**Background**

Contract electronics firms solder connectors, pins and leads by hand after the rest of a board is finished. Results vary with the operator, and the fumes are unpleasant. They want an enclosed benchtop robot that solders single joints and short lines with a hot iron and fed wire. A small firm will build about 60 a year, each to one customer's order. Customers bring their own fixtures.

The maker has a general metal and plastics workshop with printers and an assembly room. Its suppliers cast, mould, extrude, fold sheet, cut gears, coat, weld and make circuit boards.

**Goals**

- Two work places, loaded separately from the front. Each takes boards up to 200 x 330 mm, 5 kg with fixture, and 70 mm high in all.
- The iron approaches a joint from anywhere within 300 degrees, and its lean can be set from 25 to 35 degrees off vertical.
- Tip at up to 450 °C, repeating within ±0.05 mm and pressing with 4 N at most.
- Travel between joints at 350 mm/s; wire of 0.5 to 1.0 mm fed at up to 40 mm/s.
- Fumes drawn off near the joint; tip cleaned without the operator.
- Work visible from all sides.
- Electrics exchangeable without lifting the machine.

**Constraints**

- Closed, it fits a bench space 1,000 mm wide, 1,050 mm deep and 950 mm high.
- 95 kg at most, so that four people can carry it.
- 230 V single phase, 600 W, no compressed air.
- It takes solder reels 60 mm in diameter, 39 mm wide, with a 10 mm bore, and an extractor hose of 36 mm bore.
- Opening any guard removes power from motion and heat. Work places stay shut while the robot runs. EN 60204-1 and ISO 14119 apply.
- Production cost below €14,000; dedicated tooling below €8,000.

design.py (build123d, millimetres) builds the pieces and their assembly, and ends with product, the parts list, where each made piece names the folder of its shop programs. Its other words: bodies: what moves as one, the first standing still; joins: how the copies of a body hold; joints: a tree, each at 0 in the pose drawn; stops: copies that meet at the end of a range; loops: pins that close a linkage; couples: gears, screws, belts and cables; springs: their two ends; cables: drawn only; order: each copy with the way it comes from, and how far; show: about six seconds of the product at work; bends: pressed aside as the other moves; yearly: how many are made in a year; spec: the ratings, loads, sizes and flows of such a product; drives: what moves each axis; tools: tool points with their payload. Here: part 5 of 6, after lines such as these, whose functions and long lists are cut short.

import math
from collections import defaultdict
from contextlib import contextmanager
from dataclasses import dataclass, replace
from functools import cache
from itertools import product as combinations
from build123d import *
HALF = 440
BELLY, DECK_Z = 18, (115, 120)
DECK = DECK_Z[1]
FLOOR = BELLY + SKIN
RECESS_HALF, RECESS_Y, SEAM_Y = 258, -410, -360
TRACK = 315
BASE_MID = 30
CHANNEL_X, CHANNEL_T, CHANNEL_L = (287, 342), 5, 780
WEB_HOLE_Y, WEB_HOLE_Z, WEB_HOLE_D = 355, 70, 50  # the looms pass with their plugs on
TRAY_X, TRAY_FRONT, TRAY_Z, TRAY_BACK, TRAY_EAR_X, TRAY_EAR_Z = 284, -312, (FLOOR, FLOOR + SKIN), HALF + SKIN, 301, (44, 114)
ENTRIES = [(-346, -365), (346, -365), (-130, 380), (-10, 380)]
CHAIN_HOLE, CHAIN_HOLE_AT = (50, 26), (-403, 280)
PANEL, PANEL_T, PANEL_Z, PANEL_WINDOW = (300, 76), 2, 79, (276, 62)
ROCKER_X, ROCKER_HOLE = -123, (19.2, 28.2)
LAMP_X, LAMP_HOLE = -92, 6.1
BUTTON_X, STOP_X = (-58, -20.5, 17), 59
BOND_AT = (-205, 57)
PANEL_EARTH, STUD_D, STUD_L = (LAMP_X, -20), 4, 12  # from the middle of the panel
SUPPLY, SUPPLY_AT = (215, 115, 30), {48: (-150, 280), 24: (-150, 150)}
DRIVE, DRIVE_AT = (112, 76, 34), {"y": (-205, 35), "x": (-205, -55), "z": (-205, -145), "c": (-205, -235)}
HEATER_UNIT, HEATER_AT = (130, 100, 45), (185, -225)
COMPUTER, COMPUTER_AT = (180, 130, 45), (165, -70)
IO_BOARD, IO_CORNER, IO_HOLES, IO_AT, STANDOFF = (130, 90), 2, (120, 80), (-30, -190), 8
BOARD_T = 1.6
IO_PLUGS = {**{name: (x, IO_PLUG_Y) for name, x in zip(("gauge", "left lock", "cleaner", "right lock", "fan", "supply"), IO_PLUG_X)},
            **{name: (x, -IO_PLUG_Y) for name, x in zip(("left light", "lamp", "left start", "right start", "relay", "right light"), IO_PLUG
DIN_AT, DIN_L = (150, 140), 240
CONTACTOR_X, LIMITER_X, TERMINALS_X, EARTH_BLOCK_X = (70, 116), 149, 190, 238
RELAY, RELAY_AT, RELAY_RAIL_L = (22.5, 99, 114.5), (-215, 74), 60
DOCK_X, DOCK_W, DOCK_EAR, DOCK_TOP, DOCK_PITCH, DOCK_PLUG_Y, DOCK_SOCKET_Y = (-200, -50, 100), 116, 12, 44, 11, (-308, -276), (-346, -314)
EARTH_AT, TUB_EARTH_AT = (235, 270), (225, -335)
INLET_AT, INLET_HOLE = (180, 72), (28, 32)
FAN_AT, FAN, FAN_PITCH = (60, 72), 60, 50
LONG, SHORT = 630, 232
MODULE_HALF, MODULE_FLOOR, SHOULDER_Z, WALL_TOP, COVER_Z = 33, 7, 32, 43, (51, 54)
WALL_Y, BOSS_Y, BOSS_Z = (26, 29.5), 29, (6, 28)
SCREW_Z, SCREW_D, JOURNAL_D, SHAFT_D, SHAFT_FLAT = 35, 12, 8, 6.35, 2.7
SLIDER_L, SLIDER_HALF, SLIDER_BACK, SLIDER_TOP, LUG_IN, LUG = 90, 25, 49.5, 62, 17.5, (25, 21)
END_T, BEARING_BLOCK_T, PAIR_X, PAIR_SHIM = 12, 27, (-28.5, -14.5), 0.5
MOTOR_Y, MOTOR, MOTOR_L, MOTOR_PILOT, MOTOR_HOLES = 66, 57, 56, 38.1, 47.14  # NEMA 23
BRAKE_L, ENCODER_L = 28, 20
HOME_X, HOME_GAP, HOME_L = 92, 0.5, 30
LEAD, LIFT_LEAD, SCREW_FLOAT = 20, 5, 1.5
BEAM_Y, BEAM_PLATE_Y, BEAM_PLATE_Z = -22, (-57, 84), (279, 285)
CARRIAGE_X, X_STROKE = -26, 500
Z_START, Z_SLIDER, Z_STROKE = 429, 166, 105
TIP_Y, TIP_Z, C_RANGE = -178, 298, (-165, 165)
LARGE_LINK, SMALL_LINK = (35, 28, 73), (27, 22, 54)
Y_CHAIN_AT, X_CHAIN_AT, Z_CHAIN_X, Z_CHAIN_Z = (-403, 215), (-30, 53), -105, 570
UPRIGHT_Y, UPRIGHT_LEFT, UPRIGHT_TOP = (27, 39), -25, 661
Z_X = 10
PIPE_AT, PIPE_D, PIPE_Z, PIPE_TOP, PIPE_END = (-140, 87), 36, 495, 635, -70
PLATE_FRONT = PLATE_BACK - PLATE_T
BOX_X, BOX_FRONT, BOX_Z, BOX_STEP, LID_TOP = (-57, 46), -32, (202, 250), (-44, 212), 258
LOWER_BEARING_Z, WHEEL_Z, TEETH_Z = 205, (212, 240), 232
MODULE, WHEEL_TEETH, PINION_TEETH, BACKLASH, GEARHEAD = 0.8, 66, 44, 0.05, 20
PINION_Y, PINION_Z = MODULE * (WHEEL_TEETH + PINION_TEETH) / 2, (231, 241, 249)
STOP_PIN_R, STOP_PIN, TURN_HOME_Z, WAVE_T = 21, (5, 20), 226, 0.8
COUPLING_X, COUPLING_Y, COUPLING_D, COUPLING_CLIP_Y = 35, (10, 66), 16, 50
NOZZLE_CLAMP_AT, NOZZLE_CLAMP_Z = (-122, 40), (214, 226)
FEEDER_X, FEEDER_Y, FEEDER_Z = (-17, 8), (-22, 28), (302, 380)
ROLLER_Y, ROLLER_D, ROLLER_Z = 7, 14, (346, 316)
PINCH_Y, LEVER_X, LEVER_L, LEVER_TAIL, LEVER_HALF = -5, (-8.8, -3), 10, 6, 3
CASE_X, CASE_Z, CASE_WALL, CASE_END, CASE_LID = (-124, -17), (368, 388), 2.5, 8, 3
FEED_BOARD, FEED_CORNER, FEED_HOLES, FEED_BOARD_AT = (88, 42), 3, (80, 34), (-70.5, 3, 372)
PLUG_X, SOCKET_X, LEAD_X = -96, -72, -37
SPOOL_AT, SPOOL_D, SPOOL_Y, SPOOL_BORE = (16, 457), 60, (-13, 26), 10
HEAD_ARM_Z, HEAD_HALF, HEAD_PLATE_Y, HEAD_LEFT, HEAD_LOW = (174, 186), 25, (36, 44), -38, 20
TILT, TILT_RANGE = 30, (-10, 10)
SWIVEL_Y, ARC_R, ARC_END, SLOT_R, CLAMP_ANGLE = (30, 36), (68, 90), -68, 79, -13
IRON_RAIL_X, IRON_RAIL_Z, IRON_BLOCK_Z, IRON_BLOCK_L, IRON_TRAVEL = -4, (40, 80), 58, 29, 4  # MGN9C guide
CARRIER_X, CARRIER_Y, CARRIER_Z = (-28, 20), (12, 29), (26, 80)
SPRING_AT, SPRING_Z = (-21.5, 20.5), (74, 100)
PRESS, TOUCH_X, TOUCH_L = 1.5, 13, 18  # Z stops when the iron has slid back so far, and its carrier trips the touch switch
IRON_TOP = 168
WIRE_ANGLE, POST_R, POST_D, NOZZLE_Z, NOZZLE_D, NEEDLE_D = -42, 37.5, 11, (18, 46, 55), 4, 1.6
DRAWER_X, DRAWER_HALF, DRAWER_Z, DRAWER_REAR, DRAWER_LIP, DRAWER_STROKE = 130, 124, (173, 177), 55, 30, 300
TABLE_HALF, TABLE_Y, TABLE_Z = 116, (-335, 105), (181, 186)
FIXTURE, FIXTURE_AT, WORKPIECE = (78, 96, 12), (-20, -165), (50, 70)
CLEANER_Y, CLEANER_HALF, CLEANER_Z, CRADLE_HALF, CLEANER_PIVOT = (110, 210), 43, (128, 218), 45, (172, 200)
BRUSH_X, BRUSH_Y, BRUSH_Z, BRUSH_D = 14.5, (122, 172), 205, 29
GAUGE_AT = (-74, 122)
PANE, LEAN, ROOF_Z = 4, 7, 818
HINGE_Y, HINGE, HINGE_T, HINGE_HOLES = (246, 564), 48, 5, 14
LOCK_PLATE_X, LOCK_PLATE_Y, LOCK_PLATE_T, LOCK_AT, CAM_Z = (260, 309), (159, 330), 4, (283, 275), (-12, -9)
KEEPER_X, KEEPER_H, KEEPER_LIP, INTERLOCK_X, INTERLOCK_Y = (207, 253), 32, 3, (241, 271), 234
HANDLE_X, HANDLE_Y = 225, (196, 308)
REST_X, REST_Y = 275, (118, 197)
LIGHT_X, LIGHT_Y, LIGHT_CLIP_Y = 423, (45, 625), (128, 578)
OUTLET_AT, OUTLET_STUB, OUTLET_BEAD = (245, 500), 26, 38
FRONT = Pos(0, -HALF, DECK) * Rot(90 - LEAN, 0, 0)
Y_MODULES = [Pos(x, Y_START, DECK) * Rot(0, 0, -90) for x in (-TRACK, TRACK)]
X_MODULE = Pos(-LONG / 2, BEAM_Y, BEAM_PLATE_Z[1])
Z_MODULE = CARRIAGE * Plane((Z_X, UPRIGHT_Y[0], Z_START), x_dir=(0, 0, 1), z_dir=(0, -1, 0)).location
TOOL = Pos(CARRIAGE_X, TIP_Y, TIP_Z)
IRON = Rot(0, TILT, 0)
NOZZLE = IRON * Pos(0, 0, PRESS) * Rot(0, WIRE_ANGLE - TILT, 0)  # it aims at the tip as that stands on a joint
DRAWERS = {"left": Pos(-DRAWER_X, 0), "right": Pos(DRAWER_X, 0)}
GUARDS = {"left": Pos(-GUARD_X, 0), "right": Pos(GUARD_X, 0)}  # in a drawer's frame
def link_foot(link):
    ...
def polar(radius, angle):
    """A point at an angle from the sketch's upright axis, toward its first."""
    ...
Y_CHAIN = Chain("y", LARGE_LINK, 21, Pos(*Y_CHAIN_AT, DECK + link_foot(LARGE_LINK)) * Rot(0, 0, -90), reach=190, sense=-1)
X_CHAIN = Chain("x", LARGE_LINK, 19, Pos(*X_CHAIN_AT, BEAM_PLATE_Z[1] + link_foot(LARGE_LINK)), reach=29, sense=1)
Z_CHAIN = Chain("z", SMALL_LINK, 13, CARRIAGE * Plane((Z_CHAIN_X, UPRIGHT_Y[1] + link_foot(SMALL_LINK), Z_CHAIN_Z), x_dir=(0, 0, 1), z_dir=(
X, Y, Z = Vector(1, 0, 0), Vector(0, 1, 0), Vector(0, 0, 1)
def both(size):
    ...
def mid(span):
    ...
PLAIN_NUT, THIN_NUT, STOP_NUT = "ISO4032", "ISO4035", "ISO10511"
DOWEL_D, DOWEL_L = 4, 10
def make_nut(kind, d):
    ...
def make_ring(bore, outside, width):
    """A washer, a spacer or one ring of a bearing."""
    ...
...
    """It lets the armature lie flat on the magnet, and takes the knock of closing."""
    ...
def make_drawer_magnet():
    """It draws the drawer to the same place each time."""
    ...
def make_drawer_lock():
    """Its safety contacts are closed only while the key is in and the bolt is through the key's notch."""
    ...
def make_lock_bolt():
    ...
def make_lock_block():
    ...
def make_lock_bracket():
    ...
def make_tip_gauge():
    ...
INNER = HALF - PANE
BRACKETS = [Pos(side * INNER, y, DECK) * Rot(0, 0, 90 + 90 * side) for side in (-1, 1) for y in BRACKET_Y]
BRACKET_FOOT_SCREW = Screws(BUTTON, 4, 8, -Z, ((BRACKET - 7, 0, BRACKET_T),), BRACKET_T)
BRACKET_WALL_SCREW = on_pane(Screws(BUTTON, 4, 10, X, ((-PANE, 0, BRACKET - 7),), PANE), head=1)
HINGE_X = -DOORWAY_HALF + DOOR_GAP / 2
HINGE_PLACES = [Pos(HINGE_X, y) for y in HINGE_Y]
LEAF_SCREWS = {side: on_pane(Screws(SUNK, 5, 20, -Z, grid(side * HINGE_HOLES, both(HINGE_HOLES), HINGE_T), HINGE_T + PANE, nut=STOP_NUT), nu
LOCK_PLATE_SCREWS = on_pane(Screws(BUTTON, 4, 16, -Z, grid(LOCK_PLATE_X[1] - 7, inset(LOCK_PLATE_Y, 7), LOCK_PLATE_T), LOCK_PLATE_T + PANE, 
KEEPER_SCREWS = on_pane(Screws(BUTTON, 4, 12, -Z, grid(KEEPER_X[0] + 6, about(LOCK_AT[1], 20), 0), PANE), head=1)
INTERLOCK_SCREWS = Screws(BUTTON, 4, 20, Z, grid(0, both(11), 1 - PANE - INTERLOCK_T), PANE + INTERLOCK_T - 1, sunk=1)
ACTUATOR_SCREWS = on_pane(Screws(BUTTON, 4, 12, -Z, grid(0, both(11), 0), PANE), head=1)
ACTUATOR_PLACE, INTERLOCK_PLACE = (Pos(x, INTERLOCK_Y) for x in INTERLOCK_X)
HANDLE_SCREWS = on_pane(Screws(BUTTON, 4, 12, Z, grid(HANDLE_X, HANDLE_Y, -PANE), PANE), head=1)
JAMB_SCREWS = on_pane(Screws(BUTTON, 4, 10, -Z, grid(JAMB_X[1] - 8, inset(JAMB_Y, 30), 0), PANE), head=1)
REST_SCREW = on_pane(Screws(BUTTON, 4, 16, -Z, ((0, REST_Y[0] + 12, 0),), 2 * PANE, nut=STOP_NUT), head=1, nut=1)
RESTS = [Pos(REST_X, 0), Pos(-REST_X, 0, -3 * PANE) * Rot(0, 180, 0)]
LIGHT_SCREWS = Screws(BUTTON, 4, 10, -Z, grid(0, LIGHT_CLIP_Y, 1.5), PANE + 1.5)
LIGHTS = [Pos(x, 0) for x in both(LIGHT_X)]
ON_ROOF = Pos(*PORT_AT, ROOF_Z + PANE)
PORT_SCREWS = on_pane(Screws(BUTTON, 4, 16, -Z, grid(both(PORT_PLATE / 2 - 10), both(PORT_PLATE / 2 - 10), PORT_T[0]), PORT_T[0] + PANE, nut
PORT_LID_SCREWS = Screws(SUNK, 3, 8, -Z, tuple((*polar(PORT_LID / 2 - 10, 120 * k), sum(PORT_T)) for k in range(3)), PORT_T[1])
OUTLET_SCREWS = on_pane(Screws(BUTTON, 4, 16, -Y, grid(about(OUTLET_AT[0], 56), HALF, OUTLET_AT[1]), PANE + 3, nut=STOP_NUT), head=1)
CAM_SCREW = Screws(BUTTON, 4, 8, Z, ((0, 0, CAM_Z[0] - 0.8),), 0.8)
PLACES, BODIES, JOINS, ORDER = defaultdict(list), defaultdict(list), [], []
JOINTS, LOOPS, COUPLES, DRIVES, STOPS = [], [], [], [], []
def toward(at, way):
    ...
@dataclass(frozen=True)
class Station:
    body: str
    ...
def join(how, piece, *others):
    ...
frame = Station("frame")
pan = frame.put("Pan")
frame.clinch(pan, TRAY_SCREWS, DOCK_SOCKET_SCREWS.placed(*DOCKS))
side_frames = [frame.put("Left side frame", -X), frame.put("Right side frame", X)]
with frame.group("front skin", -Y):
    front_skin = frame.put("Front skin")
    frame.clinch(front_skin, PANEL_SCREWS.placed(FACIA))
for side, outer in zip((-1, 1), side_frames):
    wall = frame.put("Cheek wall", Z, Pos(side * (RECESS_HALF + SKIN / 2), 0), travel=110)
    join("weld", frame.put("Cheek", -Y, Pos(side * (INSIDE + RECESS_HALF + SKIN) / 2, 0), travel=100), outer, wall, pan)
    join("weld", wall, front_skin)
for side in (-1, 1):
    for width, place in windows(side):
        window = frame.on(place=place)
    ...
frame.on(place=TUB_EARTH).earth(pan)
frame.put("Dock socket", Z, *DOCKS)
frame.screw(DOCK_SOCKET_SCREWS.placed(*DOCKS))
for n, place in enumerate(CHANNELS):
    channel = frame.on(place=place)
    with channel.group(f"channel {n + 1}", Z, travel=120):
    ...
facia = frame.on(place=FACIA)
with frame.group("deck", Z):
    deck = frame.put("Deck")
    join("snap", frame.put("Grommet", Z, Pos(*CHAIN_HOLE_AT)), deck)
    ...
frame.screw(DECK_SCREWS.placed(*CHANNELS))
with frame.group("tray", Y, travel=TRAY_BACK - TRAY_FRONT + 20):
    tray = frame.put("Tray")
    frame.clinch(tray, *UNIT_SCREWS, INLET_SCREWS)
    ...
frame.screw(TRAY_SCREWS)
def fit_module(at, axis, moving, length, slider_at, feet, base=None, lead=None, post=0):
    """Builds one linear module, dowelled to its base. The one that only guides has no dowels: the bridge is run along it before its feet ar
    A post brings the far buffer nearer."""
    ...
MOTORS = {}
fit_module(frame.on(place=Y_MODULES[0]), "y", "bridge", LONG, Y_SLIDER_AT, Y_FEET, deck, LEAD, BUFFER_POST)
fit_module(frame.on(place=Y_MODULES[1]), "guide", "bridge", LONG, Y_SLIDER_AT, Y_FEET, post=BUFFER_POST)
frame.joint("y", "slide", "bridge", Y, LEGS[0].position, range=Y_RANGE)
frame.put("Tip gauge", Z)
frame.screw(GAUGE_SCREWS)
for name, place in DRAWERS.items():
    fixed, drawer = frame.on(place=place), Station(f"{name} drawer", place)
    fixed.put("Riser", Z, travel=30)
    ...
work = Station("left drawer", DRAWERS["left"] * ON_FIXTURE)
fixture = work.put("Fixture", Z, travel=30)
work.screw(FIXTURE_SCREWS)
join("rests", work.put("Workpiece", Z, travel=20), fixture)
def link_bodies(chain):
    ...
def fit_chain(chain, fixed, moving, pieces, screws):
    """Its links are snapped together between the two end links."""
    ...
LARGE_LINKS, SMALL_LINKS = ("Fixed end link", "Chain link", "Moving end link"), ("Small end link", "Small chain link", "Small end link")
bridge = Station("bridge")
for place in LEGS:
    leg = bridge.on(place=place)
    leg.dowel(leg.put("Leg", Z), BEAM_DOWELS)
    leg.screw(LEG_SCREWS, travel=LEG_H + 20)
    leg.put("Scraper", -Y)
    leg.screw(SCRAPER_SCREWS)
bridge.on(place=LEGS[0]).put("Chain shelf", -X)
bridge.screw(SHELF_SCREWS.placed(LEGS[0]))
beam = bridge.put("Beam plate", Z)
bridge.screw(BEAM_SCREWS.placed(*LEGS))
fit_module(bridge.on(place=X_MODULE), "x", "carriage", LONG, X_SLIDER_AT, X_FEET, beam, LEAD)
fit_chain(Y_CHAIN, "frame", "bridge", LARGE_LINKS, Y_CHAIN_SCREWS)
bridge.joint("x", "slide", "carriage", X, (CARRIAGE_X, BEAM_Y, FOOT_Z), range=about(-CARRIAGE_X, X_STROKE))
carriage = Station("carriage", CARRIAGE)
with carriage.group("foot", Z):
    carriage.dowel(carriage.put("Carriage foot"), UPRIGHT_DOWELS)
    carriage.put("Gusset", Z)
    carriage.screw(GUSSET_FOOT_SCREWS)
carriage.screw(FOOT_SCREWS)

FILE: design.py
with carriage.group("column", [Y * DOWEL_L, Z * 110]):
    upright = carriage.put("Upright")
    fit_module(Station("carriage", Z_MODULE), "z", "slide", SHORT, Z_SLIDER, Z_FEET, upright, LIFT_LEAD)
carriage.screw(UPRIGHT_SCREWS, GUSSET_BACK_SCREWS)
carriage.put("Chain hanger", Y)
carriage.screw(HANGER_SCREWS)
fit_chain(X_CHAIN, "bridge", "carriage", LARGE_LINKS, X_CHAIN_SCREWS)
carriage.joint("z", "slide", "slide", Z, (Z_X, UPRIGHT_Y[0] - SLIDER_TOP, Z_START + Z_SLIDER), range=(-Z_STROKE, 0))

slide, head = Station("slide", TOOL), Station("head", TOOL)
with slide.group("rotary unit", -Y):
    housing = slide.put("Rotary housing")
    join("press", slide.put("Stop pin", Z, Pos(STOP_PINS[0])), housing)
    slide.bearing("6804", Z, Pos(0, 0, LOWER_BEARING_Z), inner="head")
    head.dowel(head.put("Spindle", -Z), ARM_DOWEL)
    head.put("Key", [X * 6, Z * 50])
    with head.group("wheel", Z):
        wheel = head.put("Wheel")
        join("press", head.put("Stop pin", -Z, Pos(STOP_PINS[1])), wheel)
    head.put("Spindle nut", Z, Pos(0, 0, WHEEL_Z[1]))
    switch_face = STOP_PIN_R + STOP_PIN[0] / 2 + HOME_GAP
    slide.on(place=toward((switch_face, 0, TURN_HOME_Z), X)).switch("Home switch", BOX_X[1] - switch_face)
    slide.dowel(housing, LID_DOWELS)
    slide.dowel(housing, BOX_DOWELS)
    slide.put("Slide plate", Y)
    slide.screw(BOX_SCREWS)
slide.screw(PLATE_SCREWS)
fit_chain(Z_CHAIN, "carriage", "slide", SMALL_LINKS, Z_CHAIN_SCREWS)
with carriage.group("fume pipe", -X):
    carriage.put("Pipe clamp")
    carriage.put("Fume pipe", -Z, travel=120)
    carriage.screw(PIPE_SCREWS)
carriage.screw(PIPE_CLAMP_SCREWS)
slide.bearing("6801", Z, Pos(0, 0, BOX_Z[1]), inner="head")
slide.put("Wave washer", Z, Pos(0, 0, BOX_Z[1] + BEARINGS["6801"][3]))
with slide.group("rotary lid", Z):
    slide.put("Rotary lid")
    with slide.group("coupling", Z):
        join("clamp", slide.put("Iron coupling"), slide.put("Coupling clip", Y, COUPLING_CLIP))
    slide.screw(clip_screw(COUPLING_D).placed(COUPLING_CLIP))
    pinion_axis = slide.on("c pinion", Pos(0, PINION_Y))
    MOTORS["c"] = slide.unit(Z, "Gearmotor case", "Gearmotor shaft", "c pinion", Pos(0, PINION_Y))
    slide.screw(GEARMOTOR_SCREWS)
    pinion = pinion_axis.put("Pinion", -Z)
    pinion_axis.screw(*PINION_SCREWS)
    slide.put("Feeder post", Z)
    slide.screw(POST_SCREWS)
slide.screw(LID_SCREWS)
slide.joint("c", "hinge", "head", Z, (0, 0, LOWER_BEARING_Z), range=C_RANGE)
slide.joint("c pinion", "hinge", "c pinion", Z, (0, PINION_Y, LID_TOP))
COUPLES.append({"follows": "c pinion", "drive": "c", "ratio": -WHEEL_TEETH / PINION_TEETH, "between": [pinion, wheel]})


def fit_roller_bearing(at, place, outer=None):
    """A 623 bearing between two shims, which stand on z = 0 of the place."""
    at = at.on(place=place)
    at.put("Shim", Z)
    rings = at.bearing("623", Z, Pos(0, 0, 1), outer=outer)
    at.put("Shim", Z, Pos(0, 0, 5))
    return rings[0]


SPRINGS = []
with slide.group("feeder", -X):
    feeder = slide.put("Feeder housing")
    MOTORS["feed"] = slide.unit(-X, "Feed stator", "Feed rotor", "feed roller", ROLLERS[0])
    slide.screw(FEED_MOTOR_SCREWS, FEED_MOTOR_INNER_SCREWS)
    slide.put("Wire guide", X)
    slide.screw(WIRE_GUIDE_SCREW)
    slide.unit(-X, "Meter case", "Meter shaft", "meter roller", ROLLERS[1])
    for name, roller_place, pinch_place in zip(("feed", "meter"), ROLLERS, PINCHES):
        fixed, lever, roller = slide.on(place=pinch_place), slide.on(f"{name} lever", pinch_place), slide.on(f"{name} roller", roller_place)
        with lever.group(f"{name} lever", X):
            lever.put("Lever")
            pinch = fit_roller_bearing(lever, toward(X * LEVER_X[1], X), f"{name} pinch")
            lever.screw(PINCH_SCREW)
        fixed.put("Shoulder screw", X, Pos(0, 0, LEVER_L))
        with roller.group(f"{name} roller", X):  # its set screw is tightened through the housing's rear wall
            roller_copy = roller.put("Roller")
            roller.screw(ROLLER_SCREW)
        ends = [(LEVER_SPRING_AT[0], y, LEVER_SPRING_AT[1]) for y in LEVER_SPRING_Y]
        spring = fixed.put(f"{name.capitalize()} spring", -Y, toward(ends[0], Y))
        fixed.screw(PRESSURE_SCREW if name == "feed" else METER_SCREW)
        SPRINGS.append({"copy": spring, "from": ["slide", fixed.point(ends[0])], "to": [lever.body, lever.point(ends[1])]})
        slide.joint(name, "hinge", roller.body, X, roller_place.position)
        fixed.joint(lever.body, "hinge", lever.body, -X, Z * LEVER_L, range=(0, round(LEVER_OPEN, 1)))
        lever.joint(f"{name} pinch", "hinge", f"{name} pinch", X)
        COUPLES.append({"follows": f"{name} pinch", "drive": name, "between": [pinch, roller_copy], "friction": True})
    slide.put("Push fitting", -Z, toward(Z * FEEDER_Z[0], -Z))
    slide.put("Wire sensor", Z)
    slide.screw(SENSOR_SCREW)
    slide.put("Driver box", -X)
    slide.screw(CASE_SCREWS)
    slide.put("Feeder board", Z, Pos(FEED_BOARD_AT))
    slide.screw(FEED_BOARD_SCREWS.placed(Pos(FEED_BOARD_AT)))
    with slide.group("driver lid", Z):
        lid = slide.put("Driver lid")
        slide.put("Feeder socket", Z)
        slide.put("Jack post", Z, *JACK_STUDS.places(), travel=12)
        slide.put("Round plug", Z, Pos(*SOCKET_AT, LID_FACE))
        slide.put("Socket nut", -Z, toward((*SOCKET_AT, CASE_Z[1]), -Z))
        join("snap", slide.put("Small grommet", Z, Pos(*LEAD_AT, CASE_Z[1])), lid)
    slide.screw(CASE_LID_SCREWS)
    slide.put("Feeder plug", Z)
    slide.screw(PLUG_SCREWS)
    slide.put("Spool arm", Y)
    slide.screw(SPOOL_ARM_SCREWS)
    spool_axis = slide.on(place=Pos(SPOOL_AT[0], 0, SPOOL_AT[1]))
    spool_axis.put("Spool spindle", -Y)
    slide.screw(SPINDLE_SCREW)
slide.screw(FEEDER_SCREWS)
slide.put("Feeder cap", X)
slide.screw(CAP_SCREWS)
spool_axis.on("spool").put("Spool", -Y)
spool_axis.put("Spool collar", -Y)
spool_axis.screw(COLLAR_SCREW)
spool_axis.joint("spool", "hinge", "spool", Y)

with head.group("head", -Z, travel=40):
    head.dowel(head.put("Head arm"), HEAD_DOWELS)
    head.put("Cable clip", -Z, HEAD_CLIP)
    head.screw(clip_screw(LOOP_D).placed(HEAD_CLIP))
    head_plate = head.put("Head plate", Y)
    head.screw(HEAD_PLATE_SCREWS)
    nozzle = head.on(place=NOZZLE)
    join("clamp", head_plate, nozzle.put("Nozzle post", -Y))
    head.screw(POST_SCREW)
    nozzle_body = nozzle.put("Nozzle", Z)
    nozzle.screw(NOZZLE_SCREW)
    join("solder", nozzle.put("Needle", -Z), nozzle_body)  # with silver solder
    for x, _, z in GUIDE_SCREWS.seats + SET_ROLLER_SCREW.seats:
        fit_roller_bearing(head, toward((x, SWIVEL_Y[1], z), -Y))
    head.screw(GUIDE_SCREWS, SET_ROLLER_SCREW)
head.screw(ARM_SCREWS)

swivel, iron = Station("swivel", TOOL * IRON), Station("iron", TOOL * IRON)
with swivel.group("swivel", -Y):
    bed = swivel.put("Swivel")
    _, iron_block = swivel.unit(-Y, "Iron rail", "Iron block", "iron")
    for at, shift in zip(IRON_RAIL_SCREWS.seats, (10, -6)):
        swivel.screw(replace(IRON_RAIL_SCREWS, seats=(at,)), aside={iron_block: swivel.way(Z * shift)})
    rest_pin = swivel.put("Rest pin", -Y, toward((REST_PIN_AT[0], SWIVEL_Y[1], REST_PIN_AT[1]), -Y))
    join("press", rest_pin, bed)
    iron_carrier = iron.put("Carrier", -Y)
    iron.screw(CARRIER_SCREWS)
    spring = swivel.put("Iron spring", Z, Pos(*SPRING_AT, SPRING_Z[0]))
    spring_housing = swivel.put("Spring housing", Z)
    swivel.screw(HOUSING_SCREWS)
    touch = swivel.on(place=toward((TOUCH_AT[0], CARRIER_Y[1] + HOME_GAP, TOUCH_AT[1]), Y))
    touch.switch("Touch switch", SWIVEL_Y[1] - CARRIER_Y[1] - HOME_GAP)
    iron.put("Holder", -Y)
    iron.screw(HOLDER_SCREWS)
    iron.put("Iron", Z)
    iron.put("Thumb screw", -Y, Pos(0, 0, THUMB_Z))
    iron.put("Tip", -Z)
    iron.put("Tip nut", -Z)
nozzle.put("Push fitting", Z, Pos(0, 0, NOZZLE_Z[2]), travel=10)
clamp_washer = head.put("Washer M4", -Y, toward(CLAMP_SCREW.seats[0], Y))
tilt_clamp = head.screw(CLAMP_SCREW)
head.joint("tilt", "hinge", "swivel", Y, Y * mid(SWIVEL_Y), range=TILT_RANGE, holds_by=[clamp_washer, bed])
swivel.joint("iron", "slide", "iron", Z, (IRON_RAIL_X, IRON_RAIL_TOP, IRON_BLOCK_Z), range=(0, IRON_TRAVEL))
SPRINGS.append({"copy": spring, "from": ["iron", iron.point((*SPRING_AT, SPRING_Z[0]))], "to": ["swivel", iron.point((*SPRING_AT, SPRING_Z[1]))]})
STOPS += [{"joint": "iron", "at": 0, "between": [iron_block, rest_pin]}, {"joint": "iron", "at": IRON_TRAVEL, "between": [iron_carrier, spring_housing]}]
STOPS += [{"joint": "tilt", "at": end, "between": [bed, tilt_clamp]} for end in TILT_RANGE]

slide.put("Hose clamp", -X)
slide.screw(CLAMP_ARM_SCREWS)
slide.put("Fume nozzle", [Z * -66, X * -80, Y * -200])
slide.screw(HOSE_SCREW)

frame.put("Cradle", Z)
frame.screw(CRADLE_SCREWS)
brushes, bristles = ([Station(f"{side} brush").copy(name, Pos(x, 0, BRUSH_Z)) for side, x in zip(DRAWERS, both(BRUSH_X))] for name in ("Brush", "Bristles"))
cleaner, *_ = frame.step([frame.copy("Cleaner"), *brushes, *bristles], Y, travel=150)
frame.screw(*CLEANER_SCREWS[:-1])
frame.put("Clamp lever", X, Pos(CLEANER_SCREWS[-1].seats[0]), travel=20)
for side, x, brush in zip(DRAWERS, both(BRUSH_X), brushes):
    frame.joint(f"{side} brush", "hinge", f"{side} brush", Y, (x, BRUSH_Y[1], BRUSH_Z))
    MOTORS[f"{side} brush"] = [cleaner, brush]
frame.put("Cable entry", Z, *ENTRY_PLACES)
frame.screw(ENTRY_SCREWS.placed(*ENTRY_PLACES))
frame.put("Hood bracket", Z, *BRACKETS)
frame.screw(BRACKET_FOOT_SCREW.placed(*BRACKETS))

front, door, lock = Station("frame", FRONT), Station("door", FRONT), Station("lock", FRONT * Pos(*LOCK_AT))

with frame.group("hood", Z, travel=720):  # solvent bonded
    roof = frame.put("Roof")
    side_panes = [frame.put("Left pane", -Z), frame.put("Right pane", -Z)]
    rear_pane = frame.put("Rear pane", Y)
    join("glue", roof, rear_pane, *side_panes)
    join("glue", rear_pane, *side_panes)
    join("glue", front.put("Front pane", Z), *side_panes)
    port = frame.on(place=ON_ROOF)
    port.put("Port plate", Z)
    port.screw(PORT_SCREWS)
    port.put("Port lid", Z)
    port.screw(PORT_LID_SCREWS)
    frame.put("Fume outlet", -Y)
    frame.screw(OUTLET_SCREWS)
    front.put("Light", -Z, *LIGHTS)
    front.put("Light clip", Z, *[place * Pos(0, y) for place in LIGHTS for y in LIGHT_CLIP_Y])
    front.screw(LIGHT_SCREWS.placed(*LIGHTS))
    jamb = front.put("Jamb", -Z)
    front.screw(JAMB_SCREWS)
    front.put("Door rest", -Z, *RESTS)
    front.screw(REST_SCREW.placed(*[Pos(x, 0) for x in both(REST_X)]))
    front.put("Lock plate", Z)
    front.screw(LOCK_PLATE_SCREWS)
    front.put("Interlock", -Z, INTERLOCK_PLACE)
    front.screw(INTERLOCK_SCREWS.placed(INTERLOCK_PLACE))
    front.unit(Z, "Lock body", "Lock plug", "lock", Pos(*LOCK_AT))
    front.put("Lock ring", -Z, Pos(*LOCK_AT, -PANE - 3))
    lock.put("Lock cam", -Z)
    lock.put("Washer M4", -Z, Pos(CAM_SCREW.seats[0]))
    lock.screw(CAM_SCREW)
    with door.group("door", Z):
        door_pane = door.put("Door")
        door.put("Interlock actuator", -Z, ACTUATOR_PLACE)
        door.screw(ACTUATOR_SCREWS.placed(ACTUATOR_PLACE))
        with door.group("handle", Z):
            join("press", door.put("Handle"), *door.put("Insert", -Z, *[toward((HANDLE_X, y, 0), -Z) for y in HANDLE_Y], travel=12))
        door.screw(HANDLE_SCREWS)
    for place in HINGE_PLACES:
        leaves = front.unit(Z, "Fixed leaf", "Door leaf", "door", place)
        front.screw(LEAF_SCREWS[-1].placed(place))
        door.screw(LEAF_SCREWS[1].placed(place))
    door.put("Keeper", -X)
    door.screw(KEEPER_SCREWS)
frame.screw(*[BRACKET_WALL_SCREW.placed(place) for place in BRACKETS])
for name, place in DRAWERS.items():
    face = Station(f"{name} drawer", place * FRONT)
    shield = face.put("Shield", Z)
    face.screw(SHIELD_SCREWS)
    join("glue", face.put("Warning label", Z, Pos(0, 22)), shield)
front.joint("lock", "hinge", "lock", -Z, (*LOCK_AT, 0), range=(0, 90), holds_by=["Lock plug-1", "Lock body-1"])
front.joint("door", "hinge", "door", -Y, (HINGE_X, HINGE_Y[0], HINGE_T), range=(0, 180), after={"lock": 90}, holds_by="hand")
STOPS += [{"joint": "door", "at": 0, "between": [door_pane, jamb]}, {"joint": "door", "at": 180, "between": leaves}]

# Ratings at the joint: 0.5 N m at the motor at full speed and 0.9 at low speed on X and Y; the Z drive is limited to about half of that
RATINGS = {"y": (140, 250, 400), "x": (140, 250, 400), "z": (250, 500, 100), "c": (1.5, 2.2, 180), "feed": (0.1, 0.25, 410), "left brush": (0.03, 0.06, 3600), "right brush": (0.03, 0.06, 3600),
           "left bolt": (3, 5, 100), "right bolt": (3, 5, 100)}  # the solenoids of the drawer locks, against their springs
DRIVES += [{"joint": name, "by": MOTORS[name], "rated": rated, "peak": peak, "speed": speed, "brake": name == "z"} for name, (rated, peak, speed) in RATINGS.items()]


# ======================================================================================================================
# ======================================================================================================================

CABLES, BEND = [], 3.6  # bend radius, in diameters
DARK, PALE, WHITE, RED, EARTH = "black rubber", "#a9adb0 plastic", "white plastic", "red plastic", "#7fb53a plastic"
AXIS_CABLE, CORD, LEAD_D, HOSE_D = 6, 4, 3, 30
RAIL_WIRE = 3.6  # one core of 2.5 mm2, for 20 A


def cable(d, finish, *points):
    """Through corners (body, place), which are rounded, and fixed points (body, place, direction)."""
    through = []
    for before, (body, at, *way), after in zip((None, *points), points, (*points[1:], None)):
        if way or not (before and after):
            through.append((body, at, way[0] if way else after[1] - at if after else at - before[1]))
        else:
            come, go = (at - before[1]).normalized(), (after[1] - at).normalized()
            cut = BEND * d * math.tan(math.radians(come.get_angle(go)) / 2)
            through += [(body, at - come * cut, come), (body, at + go * cut, go)] if cut > 2 else [(body, at, come + go)]
    CABLES.append({"d": d, "finish": finish, "through": [[body, [round(v, 2) for v in at], [round(v, 4) for v in way.normalized()]] for body, at, way in through]})


def pair(*points):
    """Two single leads, side by side."""
    for offset, finish in zip(both(1.25), (RED, DARK)):
        cable(1.6, finish, *[(body, at + X * offset) for body, at in points])


def terminal(size, at, offset):
    return Vector(at[0] + size[0] / 2 - 8, at[1] + offset, TRAY_Z[1] + size[2] + TERMINAL_H)


def supply(volts, offset):
    return terminal(SUPPLY, SUPPLY_AT[volts], offset)


def drive(axis, offset):
    return terminal(DRIVE, DRIVE_AT[axis], offset)


def computer(offset):
    return terminal(COMPUTER, COMPUTER_AT, offset)


def heater(offset):
    return terminal(HEATER_UNIT, HEATER_AT, offset)


def rail_terminal(x, side):
    return Vector(x, DIN_AT[1] + side * 36, TRAY_Z[1] + DIN_H + RAIL_UNIT[1] - RAIL_SHOULDER)


def pole(contactor, k, side):
    """Four poles, the mirror contact and the coil."""
    return rail_terminal(CONTACTOR_X[contactor] + 7 * k - 17.5, side)


def fused(k, side):
    return rail_terminal(TERMINALS_X + 5 * k - 27.5, side)


def earth_clamp(k, side):
    return rail_terminal(EARTH_BLOCK_X + 8 * k - 12, side)


def from_relay(k, level):
    x, y, z = RELAY_AT[0] + RELAY[1] / 2, 350 + 8 * (k // 2), RELAY_AT[1] + 6 * (-1) ** k
    return frame.path((x, y, z), (x + 24 + 6 * k, y, z), (x + 24 + 6 * k, 290, level))


DOCKED = [("left light", "x", "z", "iron", "feeder", "c", "y", "bond", "gauge", "left lock"),
          ("mains", "switched", "panel earth", "lamp", "left start", "cleaner", "right lock", "right start", "deck earth", "reset"),
          ("stop", "lower usb", "upper usb", "tub earth", "interlock", "right light")]
DOCK_WAYS = {name: x + DOCK_PITCH * (k - (len(names) - 1) / 2) for x, names in zip(DOCK_X, DOCKED) for k, name in enumerate(names)}


def plug(name):
    return Vector(DOCK_WAYS[name], mid(DOCK_PLUG_Y), DOCK_TOP)


def socket(name):
    return Vector(DOCK_WAYS[name], mid(DOCK_SOCKET_Y), DOCK_TOP)


def io_plug(name):
    return (IO_PLACE * Pos(*IO_PLUGS[name], BOARD_T)).position


def rise(at, level, *via):
    """Up from a terminal to a level under the deck, and along that level."""
    return frame.path(at, *[(x, y, level) for x, y in [(at.X, at.Y), *via]])


def wire(d, finish, start, end, level, *via):
    cable(d, finish, *rise(start, level, *via), *rise(end, level)[::-1])


def from_panel(name, x, depth, z=PANEL_Z):
    back = RECESS_Y - PANEL_T + depth
    return frame.path((x, back, z), (x, back + 14, z)) + rise(socket(name), z)[::-1]


def from_lug(x, y, z, reach=16):
    return frame.path((x - LUG_L, y, z), (x - LUG_L - reach, y, z))


def through_chain(chain, fixed, moving, lane):
    places, pitch = chain.places(), chain.link[0]
    middles = [Station(body, place).passing((pitch / 2, lane, 0), X) for body, place in zip(link_bodies(chain), places[1:])]
    return [Station(fixed, places[0]).passing((0, lane, 0), X), *middles, Station(moving, places[-1]).passing((pitch, lane, 0), X)]


def down_entry(entry, dx, name):
    """From above a rear cable entry, and along the underside of the deck to a dock."""
    x, y = entry[0] + dx, entry[1] + 6
    return frame.path((x, y, DECK + 35)) + rise(socket(name), LOOM_Z, (x, y))[::-1]


def down_front(side, dx, name, z):
    """From above a front cable entry, and through the channel's web to a dock."""
    x, y = side * (ENTRIES[1][0] + dx), ENTRIES[1][1]
    return frame.path((x, y, DECK + 30), (x, y, z), (x, WEB_FRONT - 8, z)) + rise(socket(name), z)[::-1]


WEB_FRONT, LOOM_Z, INLET_BACK, LUG_UP = BASE_MID - WEB_HOLE_Y, DECK_Z[0] - 5, HALF - 50, TOOTHED_T + 2.5

# Mains, in 1.5 mm2
cable(AXIS_CABLE, DARK, *frame.path((INLET_AT[0] - 6, INLET_BACK, INLET_AT[1]), (INLET_AT[0] - 6, 350, INLET_AT[1])), *rise(plug("mains"), 99, (30, 240))[::-1])
cable(AXIS_CABLE, DARK, *from_panel("mains", ROCKER_X + 4, 22, PANEL_Z + 7))
cable(AXIS_CABLE, DARK, *from_panel("switched", ROCKER_X - 4, 22, PANEL_Z - 7))
wire(AXIS_CABLE, DARK, plug("switched"), supply(24, -46), 86)
wire(AXIS_CABLE, DARK, supply(24, -36), supply(48, -46), 86, (-85, 175))

# Earth: one wire to each clamp of the earth block, and one to each ring terminal
cable(LEAD_D, EARTH, *frame.path((INLET_AT[0] + 6, INLET_BACK, INLET_AT[1]), (INLET_AT[0] + 6, 350, INLET_AT[1])), *rise(earth_clamp(3, 1), 80)[::-1])
cable(LEAD_D, EARTH, *from_lug(*EARTH_AT, TRAY_Z[1] + LUG_UP), *rise(earth_clamp(2, 1), 84, (EARTH_AT[0] - LUG_L - 16, EARTH_AT[1]))[::-1])
for k, volts in enumerate(SUPPLY_AT):
    wire(LEAD_D, EARTH, supply(volts, -26), earth_clamp(1 - k, 1), 76, (40, 250 - 12 * k))
for k, name in enumerate(("bond", "panel earth", "deck earth", "tub earth")):
    wire(LEAD_D, EARTH, earth_clamp(k, -1), plug(name), 84)
cable(LEAD_D, EARTH, *from_panel("bond", BOND_AT[0], PANEL_T + 10, BOND_AT[1]))
z = PANEL_Z + PANEL_EARTH[1]
cable(LEAD_D, EARTH, *from_lug(PANEL_EARTH[0], RECESS_Y + LUG_UP, z), *rise(socket("panel earth"), z, (PANEL_EARTH[0] - LUG_L - 16, RECESS_Y + 34))[::-1])
cable(LEAD_D, EARTH, *from_lug(*DECK_EARTH_SCREW.seats[0][:2], DECK_Z[0] - LUG_UP), *rise(socket("deck earth"), LOOM_Z)[::-1])
cable(LEAD_D, EARTH, *from_lug(*TUB_EARTH_AT, FLOOR + LUG_UP), *rise(socket("tub earth"), 56, (TUB_EARTH_AT[0] - LUG_L - 16, TUB_EARTH_AT[1]))[::-1])

# 48 V and 24 V. What moves or heats is fed over both contactors, one after the other
wire(RAIL_WIRE, RED, supply(48, 20), rail_terminal(LIMITER_X, 1), 92)
wire(RAIL_WIRE, RED, rail_terminal(LIMITER_X, -1), pole(0, 0, 1), 97)
wire(RAIL_WIRE, RED, pole(1, 0, -1), fused(0, -1), 80)
wire(RAIL_WIRE, DARK, supply(48, 30), fused(11, 1), 88)
wire(RAIL_WIRE, RED, supply(24, 46), fused(8, 1), 80, (130, 230))
wire(RAIL_WIRE, DARK, supply(24, 36), fused(6, 1), 84, (130, 220))
for k in range(4):
    wire(RAIL_WIRE, RED, pole(0, k, -1), pole(1, k, 1), 92)
for k in range(1, 4):
    wire(RAIL_WIRE, RED, fused(3 - k, 1), pole(0, k, 1), 94 - 4 * k)
wire(RAIL_WIRE, RED, pole(1, 1, -1), heater(38), 96)
wire(RAIL_WIRE, DARK, fused(11, -1), heater(44), 92)
wire(LEAD_D, RED, pole(1, 2, -1), computer(-2), 90)  # the feeder's supply
wire(LEAD_D, RED, pole(1, 2, -1) + Y * 6, plug("cleaner"), 88)
wire(LEAD_D, RED, pole(1, 3, -1), drive("z", 8), 82)  # the brake's supply
wire(CORD, RED, fused(10, -1), computer(55), 92)
wire(CORD, RED, fused(9, -1), io_plug("supply"), 80)
for k, axis in enumerate(DRIVE_AT):
    wire(CORD, RED, fused(1 + k, -1), drive(axis, -24), 92)  # 48 V for the motor
    wire(CORD, DARK, fused(5 + k, -1), drive(axis, -14), 86)  # 24 V for logic, encoder and home switch, which stays on
    wire(CORD, PALE, computer(40 - 10 * k), drive(axis, -4), 99)
    wire(AXIS_CABLE, PALE, drive(axis, 24), plug(axis), 92)

# Stop circuit
cable(LEAD_D, RED, *from_relay(9, 96), *rise(fused(4, 1), 96)[::-1])
for k in range(2):
    cable(LEAD_D, PALE, *from_relay(8 - k, 76 + 4 * k), *rise(pole(k, 5, 1), 76 + 4 * k)[::-1])
wire(LEAD_D, PALE, pole(0, 4, -1), pole(1, 4, -1), 77)
cable(LEAD_D, PALE, *from_relay(6, 84), *rise(pole(0, 4, 1), 84)[::-1])
cable(LEAD_D, PALE, *from_relay(5, 84), *rise(pole(1, 4, 1), 84, (-20, 240))[::-1])
for k, name in enumerate(("left lock", "right lock", "stop", "interlock")):
    cable(CORD, PALE, *from_relay(k, 78), *rise(plug(name) + Y * 8, 78, (-125 + 6 * k, -110))[::-1])
pair(*from_relay(4, 74), *rise(plug("reset"), 74, (-100, -110))[::-1])
cable(LEAD_D, PALE, *from_relay(10, 72), *rise(io_plug("relay"), 72)[::-1])
cable(CORD, PALE, *from_panel("stop", STOP_X, 38.5))
pair(*from_panel("reset", BUTTON_X[2], 36))

# Computer, IO board, panel and fan
wire(CORD, PALE, computer(-54), heater(24), 92)
wire(AXIS_CABLE, DARK, heater(-30), plug("iron"), 99)
wire(AXIS_CABLE, PALE, computer(-10), plug("feeder"), 99)
cable(CORD, DARK, *rise(computer(-20), 92), *frame.path((70, IO_AT[1], 92), (70, IO_AT[1], TRAY_Z[1] + 20), (IO_AT[0] + IO_BOARD[0] / 2, IO_AT[1], TRAY_Z[1] + STANDOFF)))
for name, (x, z), offset in zip(("lower usb", "upper usb"), USB_AT, (-44, -34)):
    wire(CORD, DARK, computer(offset), plug(name), 94)
    cable(CORD, DARK, *from_panel(name, x, 30, PANEL_Z + z))
cable(CORD, PALE, *frame.path((PORT_X, TRAY_BACK - 30, INLET_AT[1]), (PORT_X, 370, INLET_AT[1])), *rise(computer(48), 101, (20, 300))[::-1])
for name, x, depth in (("lamp", LAMP_X, 14), ("left start", BUTTON_X[0], 36), ("right start", BUTTON_X[1], 36)):
    pair(*rise(io_plug(name), 60), *rise(plug(name), 60)[::-1])
    pair(*from_panel(name, x, depth))
for name in ("left light", "right light", "gauge", "left lock", "right lock", "cleaner"):
    wire(CORD, WHITE, io_plug(name), plug(name) - Y * 8, 72)
pair(*frame.path((FAN_AT[0] - 27, HALF - 25, FAN_AT[1] - 18), (FAN_AT[0] - 27, 380, FAN_AT[1] - 18)), *rise(io_plug("fan"), 54)[::-1])

# On the deck and the hood
for side, (name, place), entry, dx in zip((-1, 1), DRAWERS.items(), ENTRIES[2:], (4, 22)):
    rear, z = GUARD_SPAN[1], mid(GUARD_Z)
    cable(CORD, DARK, *frame.on(place=place * GUARDS[name]).path((0, rear, z), (0, rear + 28, z), (-side * 6, rear + 60, DECK + 3), (-side * 60, 280, DECK + 3)), *down_entry(entry, dx, f"{name} lock"))
    cable(CORD, WHITE, *front.path((side * LIGHT_X, LIGHT_Y[0], -PANE - 6), (side * LIGHT_X, 26, -PANE - 6)), *down_front(side, 16, f"{name} light", WEB_HOLE_Z - 10))
cable(CORD, DARK, *frame.path((0, CLEANER_Y[1], DECK + 28), (0, CLEANER_Y[1] + 20, DECK + 28), (-4, 290, DECK + 4)), *down_entry(ENTRIES[3], 4, "cleaner"))
cable(CORD, PALE, *frame.path((GAUGE_AT[0] - 6, GAUGE_AT[1], DECK + 20), (GAUGE_AT[0] - 26, GAUGE_AT[1], DECK + 20), (GAUGE_AT[0] - 26, 290, DECK + 3)), *down_entry(ENTRIES[2], 24, "gauge"))
cable(CORD, DARK, *front.path((INTERLOCK_X[1], INTERLOCK_Y - 20, -PANE - 9), (INTERLOCK_X[1], 195, -PANE - 9), (INTERLOCK_X[1] + 12, 110, -30)), *down_front(1, 4, "interlock", WEB_HOLE_Z))


def motor_socket(module, brake=False):
    """Draws the leads from encoder, brake and home switch to the motor's socket, and gives the way into that socket."""
    x, face = MOTOR_FACE + MOTOR_L - 12, MOTOR_Y + MOTOR / 2 + 8
    back = MOTOR_FACE + MOTOR_L
    leads = [((HOME_X, SLIDER_HALF + HOME_GAP + HOME_L, BOSS_Z[1]), (x, SCREW_Z - 8)), ((back + 12, MOTOR_Y + (MOTOR - 3) / 2, SCREW_Z + 8), (x - 4, SCREW_Z + 8))]
    if brake:  # its lead comes down beside the module
        top, side, low, level = SHORT + END_T + BRAKE_L / 2, MODULE_HALF + 9, back + ENCODER_L + 12, SCREW_Z + 4
        cable(LEAD_D, DARK, *module.path((top, (MOTOR - 1) / 2, level), (top, side, level), (low, side, level), (low, face + 14, level), (x + 6, face + 14, level), (x + 6, face, level)))
    for start, (u, z) in leads:
        cable(LEAD_D, DARK, *module.path(start, (start[0], face + 14, start[2]), (u, face + 14, z), (u, face, z)))
    return module.path((x, face + 38, SCREW_Z), (x, face, SCREW_Z))


def to_bridge(name, k):
    """From a dock through the left channel's web, back beside the channel, and up through the deck and the Y chain."""
    lane, z = 8 * k - 16, WEB_HOLE_Z + 4.5 * k - 4
    x, (_, y), aisle = Y_CHAIN_AT[0] + lane, CHAIN_HOLE_AT, lane - CHANNEL_X[1] - 27
    return [*rise(socket(name), z, (aisle, WEB_FRONT + 5 * (-1) ** k), (aisle, y - 90)),
            *frame.path((x, y, z), (x, y, Y_CHAIN.frame.position.Z)), *through_chain(Y_CHAIN, "frame", "bridge", lane),
            *bridge.path((x, BEAM_PLATE_Y[1] + 18 - lane, Y_CHAIN.places()[-1].position.Z))]


def to_carriage(name, k):
    """On along the beam and through the X chain."""
    lane, z = 20 - 8 * k, X_CHAIN.frame.position.Z
    rear = BEAM_PLATE_Y[1] + 34 - 8 * k
    return [*to_bridge(name, k), *bridge.path((-TRACK, rear, z - 4), (-190, rear, z), (-110, X_CHAIN_AT[1] + lane, z)), *through_chain(X_CHAIN, "bridge", "carriage", lane)]


def to_slide(name, k):
    """On behind the upright and through the Z chain."""
    lane, z, y = 24 - 8 * k, X_CHAIN.places()[-1].position.Z, UPRIGHT_Y[1] + link_foot(SMALL_LINK)
    return [*to_carriage(name, k), *carriage.path((-40, X_CHAIN_AT[1] - BEAM_Y + 20 - 8 * k, z), (Z_CHAIN_X - lane, y, z)), *through_chain(Z_CHAIN, "carriage", "slide", lane)]


# One hybrid cable to each axis, to the feeder and to the iron
y_socket = motor_socket(frame.on(place=Y_MODULES[0]))
cable(AXIS_CABLE, DARK, *down_entry(ENTRIES[2], -16, "y")[::-1], *y_socket)
cable(AXIS_CABLE, PALE, *to_bridge("x", 0), *motor_socket(bridge.on(place=X_MODULE)))
z_socket = motor_socket(Station("carriage", Z_MODULE), brake=True)
cable(AXIS_CABLE, PALE, *to_carriage("z", 1), *carriage.path((z_socket[0][1].X - CARRIAGE_X, X_CHAIN_AT[1] - BEAM_Y + 12, X_CHAIN.places()[-1].position.Z)), *z_socket)

RUN_Y, SLACK_Z = PLATE_FRONT - link_foot(SMALL_LINK), LID_TOP + 22
x, z = COUPLING_X, COUPLING_Z
cable(AXIS_CABLE, DARK, *to_slide("iron", 2), *slide.path((Z_CHAIN_X - 8, RUN_Y, z + 6), (Z_CHAIN_X + 30, COUPLING_Y[1] + 24, z + 3), (x, COUPLING_Y[1] + 24, z), (x, COUPLING_Y[1], z)))
cable(AXIS_CABLE, PALE, *to_slide("feeder", 3), *slide.path((Z_CHAIN_X, RUN_Y, SLACK_Z + 8), (-86, 48, SLACK_Z + 8), (-86, 48, CASE_Z[1] + 64), (*PLUG_AT, CASE_Z[1] + 64), (*PLUG_AT, LID_FACE + PLUG_H)))
cable(AXIS_CABLE, PALE, *to_slide("c", 4), *slide.path((Z_CHAIN_X + 8, RUN_Y, SLACK_Z), (-48, PINION_Y, SLACK_Z), (-48, PINION_Y, ENCODER_Z), (-GEARMOTOR_SOCKET, PINION_Y, ENCODER_Z)))
cable(CORD, WHITE, *slide.path((switch_face + HOME_L, 0, TURN_HOME_Z), (78, 0, TURN_HOME_Z), (78, 10, SLACK_Z), (48, PINION_Y, ENCODER_Z), (GEARMOTOR_SOCKET, PINION_Y, ENCODER_Z)))

# The leads of iron and touch switch plug into the coupling. They hang in a loop that is enough for the head's whole turn, and are clipped to the head, so that they don't pull on the iron's slide
LOOP = [(slide, (x, -16, z + 2), (0, -1, 0.15)), (slide, (2, -43, 284), (-1, 0, 0.15)), (slide, (-32, -44, 240), -Z), (head, (2, -46, 180), (1, 0, -0.35))]
IN_CLIP = (HEAD_CLIP * Pos(0, 0, LOOP_D / 2 + CLIP_T)).position
cable(LOOP_D, DARK, slide.passing((x, COUPLING_Y[0], z), -Y), *[on.passing(at, way) for on, at, way in LOOP], *[head.passing(IN_CLIP + Y * y, Y) for y in both(5)],
      head.passing((49, 28, 181), (0.85, 0.1, 0.5)), head.passing((82, 17, 191), (1, -0.55, -0.15)), iron.passing((0, 0, IRON_TOP + 12), -Z), iron.passing((0, 0, IRON_TOP), -Z))
cable(LEAD_D, DARK, slide.passing((x, COUPLING_Y[0] + 4, TOUCH_PLUG_AT[1]), -Y), *[on.passing(Vector(at) + (3, -3, 3), way) for on, at, way in LOOP], head.passing(IN_CLIP + X * 6.5, Y),
      head.passing((38, 48, 156), (0.1, 0.55, -0.8)), swivel.passing((TOUCH_AT[0], CARRIER_Y[1] + TOUCH_L + 11, TOUCH_AT[1] + 11), -Z), touch.passing((0, 0, TOUCH_L), -Z))

# The feeder's own leads
BOARD_TOP = FEED_BOARD_AT[2] + BOARD_T
cable(CORD, WHITE, *slide.path((*SOCKET_AT, LID_FACE + SOCKET_H), (*SOCKET_AT, LID_FACE + 52), (-112, -36, LID_FACE + 52), (-130, -36, ROLLER_Z[0]), (-130, ROLLER_Y, ROLLER_Z[0]), (FEED_MOTOR_END - 18, ROLLER_Y, ROLLER_Z[0])))
cable(LEAD_D, PALE, *slide.path((*PLUG_AT, LID_FACE - D_SUB_REAR), (*PLUG_AT, BOARD_TOP)))
cable(LEAD_D, PALE, *slide.path((*SOCKET_AT, LID_FACE - 6), (*SOCKET_AT, BOARD_TOP)))
cable(2, DARK, *slide.path((-5, 6, FEEDER_Z[1] + 3), (-13, 6, FEEDER_Z[1] + 3), (-13, 6, LID_FACE + 12), (LEAD_X + 1.2, LEAD_AT[1], LID_FACE + 12), (LEAD_X + 1.2, LEAD_AT[1], BOARD_TOP)))
cable(2, DARK, *slide.path((METER_END, ROLLER_Y, ROLLER_Z[1]), (METER_END - 12, ROLLER_Y, ROLLER_Z[1]), (METER_END - 12, FEEDER_Y[1] + 4, ROLLER_Z[1]), (METER_END - 12, FEEDER_Y[1] + 4, LID_FACE + 12),
                           (LEAD_X - 1.2, LEAD_AT[1], LID_FACE + 12), (LEAD_X - 1.2, LEAD_AT[1], BOARD_TOP)))

# The solder wire, and its PTFE tube through the spindle
cable(0.8, "tin", *slide.path((0, 0, SPOOL_AT[1]), (0, 0, FEEDER_Z[0])))
cable(0.8, "tin", *nozzle.path((0, 0, NEEDLE_Z[1]), (0, 0, 1)))
cable(3, WHITE, slide.passing((0, 0, FEEDER_Z[0] - FITTING_L + 2), -Z), head.passing((0, 0, HEAD_ARM_Z[0]), -Z), head.passing((-64, 0, 96), -Z), nozzle.passing((0, 0, NOZZLE_Z[2] + FITTING_L - 2), -Z))

cable(HOSE_D, DARK, slide.passing((*NOZZLE_CLAMP_AT, NOZZLE_TOP - 10), Z), slide.passing((NOZZLE_CLAMP_AT[0] - 8, NOZZLE_CLAMP_AT[1] + 2, PIPE_TOP - TIP_Z - 6), (-0.2, 0, 1)), slide.passing((-157, 144, PIPE_TOP - TIP_Z + 96), Y),
      carriage.passing((*PIPE_AT, PIPE_TOP - 4), -Z))
cable(HOSE_D, DARK, carriage.passing((PIPE_END - 4, PIPE_AT[1], PIPE_Z), X), bridge.passing((226, 84, 628), (0.42, 0.1, 0.9)), frame.passing((258, 200, 744), (-0.04, 1, 0)), frame.passing((238, 304, 630), (-0.04, 0, -1)),
      frame.passing((OUTLET_AT[0], INNER - OUTLET_STUB + 4, OUTLET_AT[1]), Y))


# ======================================================================================================================
# ======================================================================================================================

SHOW, pose = [], defaultdict(float)


def tip_at(x, y, z):
    return {"x": x - CARRIAGE_X, "y": y - TIP_Y, "z": z - TIP_Z}


def move(seconds, **goal):
    goal = {name.replace("_", " "): value for name, value in goal.items()}
    start = {name: pose[name] for name in goal}
    chains = [c for c in (Y_CHAIN, X_CHAIN, Z_CHAIN) if c.axis in goal]
    steps = 1 + int(max([abs(goal[c.axis] - start[c.axis]) for c in chains] + [0]) / 20)
    for k in range(1, steps + 1):
        part = (1 - math.cos(math.pi * k / steps)) / 2
        now = {name: start[name] + part * (goal[name] - start[name]) for name in goal}
        for c in chains:
            now.update(list(zip(link_bodies(c), [b - a for a, b in zip(c.bends(), c.bends(now[c.axis]))]))[1:-1])
        pose.update(now)
        SHOW.append({"move": {name: round(value, 2) for name, value in now.items()}, "seconds": round(seconds / steps, 3), "steady": True})

PIN_X, PIN_Y, PIN_Z = -DRAWER_X + FIXTURE_AT[0] + 15, FIXTURE_AT[1], TABLE_Z[1] + FIXTURE[2] - 1 + BOARD_T + 0.4
BESIDE_PIN, FEED_TURN, OVER_CLEANER = 1.3, 120, CLEANER_Z[1] + 14
SLIP, DIP = polar(PRESS, TILT)
move(1.3, **tip_at(0, BRUSH_Y[0] + 12, OVER_CLEANER), c=-90)
move(0.4, z=BRUSH_Z - 3 - TIP_Z, left_brush=720, right_brush=-720)  # the tip dips through the nip of the brushes
move(0.4, z=OVER_CLEANER - TIP_Z, left_brush=1440, right_brush=-1440)
move(1.3, **tip_at(PIN_X, PIN_Y - 20, OVER_CLEANER - 4))
for k, y in enumerate((PIN_Y - 20 - BESIDE_PIN, PIN_Y - BESIDE_PIN)):
    move(0.3, **tip_at(PIN_X, y, PIN_Z))
    move(0.1, **tip_at(PIN_X, y + SLIP, PIN_Z - DIP), iron=PRESS)  # the board pushes the iron back against its spring
    move(0.3, feed=FEED_TURN * (k + 1), meter=FEED_TURN * (k + 1), spool=-FEED_TURN * (k + 1) * ROLLER_D / (2 * SPOOL_AT[0]))
    move(0.1, **tip_at(PIN_X, y, PIN_Z), iron=0)
    move(0.2, **tip_at(PIN_X, y, PIN_Z + 14))
move(1.5, **tip_at(DRAWER_X + 40, PIN_Y - 60, TIP_Z - 10), c=80)

if __name__ == "__main__":
    assembly = Compound(children=[
        PLACES["Pan"][0] * make_pan(),  # Pan-1
        PLACES["Left side frame"][0] * make_left_side_frame(),  # Left side frame-1
        PLACES["Right side frame"][0] * make_right_side_frame(),  # Right side frame-1
        PLACES["Front skin"][0] * make_front_skin(),  # Front skin-1
        *[place * make_cheek_wall() for place in PLACES["Cheek wall"]],  # Cheek wall
        *[place * make_cheek() for place in PLACES["Cheek"]],  # Cheek
        *[place * make_side_panel() for place in PLACES["Side panel"]],  # Side panel
        *[place * make_grip_panel() for place in PLACES["Grip panel"]],  # Grip panel
        *[place * make_grip() for place in PLACES["Grip"]],  # Grip
        *[place * make_earth_stud() for place in PLACES["Earth stud"]],  # Earth stud
        *[place * make_toothed_washer() for place in PLACES["Toothed washer"]],  # Toothed washer
        *[place * make_earth_lug() for place in PLACES["Earth lug"]],  # Earth lug
        *[place * make_dock_socket() for place in PLACES["Dock socket"]],  # Dock socket
        *[place * make_channel() for place in PLACES["Channel"]],  # Channel
        *[place * make_web_grommet() for place in PLACES["Web grommet"]],  # Web grommet
        *[place * make_foot_block() for place in PLACES["Foot block"]],  # Foot block
        *[place * make_foot() for place in PLACES["Foot"]],  # Foot
        PLACES["Control panel"][0] * make_control_panel(),  # Control panel-1
        PLACES["Bonding point"][0] * make_bonding_point(),  # Bonding point-1
        PLACES["Rocker switch"][0] * make_rocker_switch(),  # Rocker switch-1
        PLACES["Lamp"][0] * make_lamp(),  # Lamp-1
        PLACES["Lamp nut"][0] * make_lamp_nut(),  # Lamp nut-1
        *[place * make_button() for place in PLACES["Button"]],  # Button
        PLACES["Stop collar"][0] * make_stop_collar(),  # Stop collar-1
        PLACES["Stop button"][0] * make_stop_button(),  # Stop button-1
        *[place * make_panel_socket() for place in PLACES["Panel socket"]],  # Panel socket
        *[place * make_panel_nut() for place in PLACES["Panel nut"]],  # Panel nut
        PLACES["Deck"][0] * make_deck(),  # Deck-1
        PLACES["Grommet"][0] * make_grommet(),  # Grommet-1
        PLACES["Tray"][0] * make_tray(),  # Tray-1
        *[place * make_ring(3, STANDOFF_D, STANDOFF) for place in PLACES["Standoff"]],  # Standoff
        PLACES["Tray rib"][0] * make_tray_rib(),  # Tray rib-1
        PLACES["Mains inlet"][0] * make_mains_inlet(),  # Mains inlet-1
        PLACES["Fan"][0] * make_fan(),  # Fan-1
        PLACES["IO board"][0] * make_io_board(),  # IO board-1
        PLACES["Drive supply"][0] * make_drive_supply(),  # Drive supply-1
        PLACES["Control supply"][0] * make_control_supply(),  # Control supply-1
        *[place * make_stepper_drive() for place in PLACES["Stepper drive"]],  # Stepper drive
        PLACES["Heater controller"][0] * make_heater_controller(),  # Heater controller-1
        PLACES["Computer"][0] * make_computer(),  # Computer-1
        PLACES["DIN rail"][0] * make_din_rail(),  # DIN rail-1
        *[place * make_dock_plug() for place in PLACES["Dock plug"]],  # Dock plug
        *[place * make_contactor() for place in PLACES["Contactor"]],  # Contactor
        PLACES["Inrush limiter"][0] * make_inrush_limiter(),  # Inrush limiter-1
        PLACES["Terminals"][0] * make_terminals(),  # Terminals-1
        PLACES["Earth block"][0] * make_earth_block(),  # Earth block-1
        PLACES["Relay rail"][0] * make_relay_rail(),  # Relay rail-1
        PLACES["Safety relay"][0] * make_safety_relay(),  # Safety relay-1
        *[place * make_dowel(DOWEL_D, DOWEL_L) for place in PLACES["Dowel"]],  # Dowel
        *[place * make_long_body() for place in PLACES["Long body"]],  # Long body
        *[place * make_long_rail() for place in PLACES["Long rail"]],  # Long rail
        *[place * make_guide_block() for place in PLACES["Guide block"]],  # Guide block
        *[place * make_slider() for place in PLACES["Slider"]],  # Slider
        *[place * make_bearing_block() for place in PLACES["Bearing block"]],  # Bearing block
        *[place * make_buffer() for place in PLACES["Buffer"]],  # Buffer
        *[place * make_long_ball_screw() for place in PLACES["Long ball screw"]],  # Long ball screw
        *[place * make_ball_nut() for place in PLACES["Ball nut"]],  # Ball nut
        *[place * make_bearing("708", "outer") for place in PLACES["Bearing 708 outer"]],  # Bearing 708 outer
        *[place * make_bearing("708", "inner") for place in PLACES["Bearing 708 inner"]],  # Bearing 708 inner
        *[place * make_lock_nut() for place in PLACES["Lock nut"]],  # Lock nut
        *[place * make_end_block() for place in PLACES["End block"]],  # End block
        *[place * make_buffer_post() for place in PLACES["Buffer post"]],  # Buffer post
        *[place * make_bearing("688", "outer") for place in PLACES["Bearing 688 outer"]],  # Bearing 688 outer
        *[place * make_bearing("688", "inner") for place in PLACES["Bearing 688 inner"]],  # Bearing 688 inner
        *[place * make_long_side_cover() for place in PLACES["Long side cover"]],  # Long side cover
        *[place * make_long_top_cover() for place in PLACES["Long top cover"]],  # Long top cover
        *[place * make_bearing_shim() for place in PLACES["Bearing shim"]],  # Bearing shim
        *[place * make_belt_housing() for place in PLACES["Belt housing"]],  # Belt housing
        *[place * make_motor_stator() for place in PLACES["Motor stator"]],  # Motor stator
        *[place * make_motor_rotor() for place in PLACES["Motor rotor"]],  # Motor rotor
        *[place * make_encoder() for place in PLACES["Encoder"]],  # Encoder
        *[place * make_motor_pulley() for place in PLACES["Motor pulley"]],  # Motor pulley
        *[place * make_pulley() for place in PLACES["Pulley"]],  # Pulley
        *[place * make_belt() for place in PLACES["Belt"]],  # Belt
        *[place * make_belt_cover() for place in PLACES["Belt cover"]],  # Belt cover
        *[place * make_home_switch() for place in PLACES["Home switch"]],  # Home switch
        *[place * make_nut(THIN_NUT, 5) for place in PLACES["Switch nut"]],  # Switch nut
        PLACES["Tip gauge"][0] * make_tip_gauge(),  # Tip gauge-1
        *[place * make_riser() for place in PLACES["Riser"]],  # Riser
        *[place * make_drawer_rail() for place in PLACES["Drawer rail"]],  # Drawer rail
        *[place * make_drawer_block() for place in PLACES["Drawer block"]],  # Drawer block
        *[place * make_drawer_stop() for place in PLACES["Drawer stop"]],  # Drawer stop
        *[place * make_saddle() for place in PLACES["Saddle"]],  # Saddle
        *[place * make_armature_pad() for place in PLACES["Armature pad"]],  # Armature pad
        *[place * make_armature() for place in PLACES["Armature"]],  # Armature
        *[place * make_lock_bracket() for place in PLACES["Lock bracket"]],  # Lock bracket
        *[place * make_drawer_magnet() for place in PLACES["Drawer magnet"]],  # Drawer magnet
        *[place * make_lock_block() for place in PLACES["Lock block"]],  # Lock block
        *[place * make_drawer_lock() for place in PLACES["Drawer lock"]],  # Drawer lock
        *[place * make_lock_bolt() for place in PLACES["Lock bolt"]],  # Lock bolt
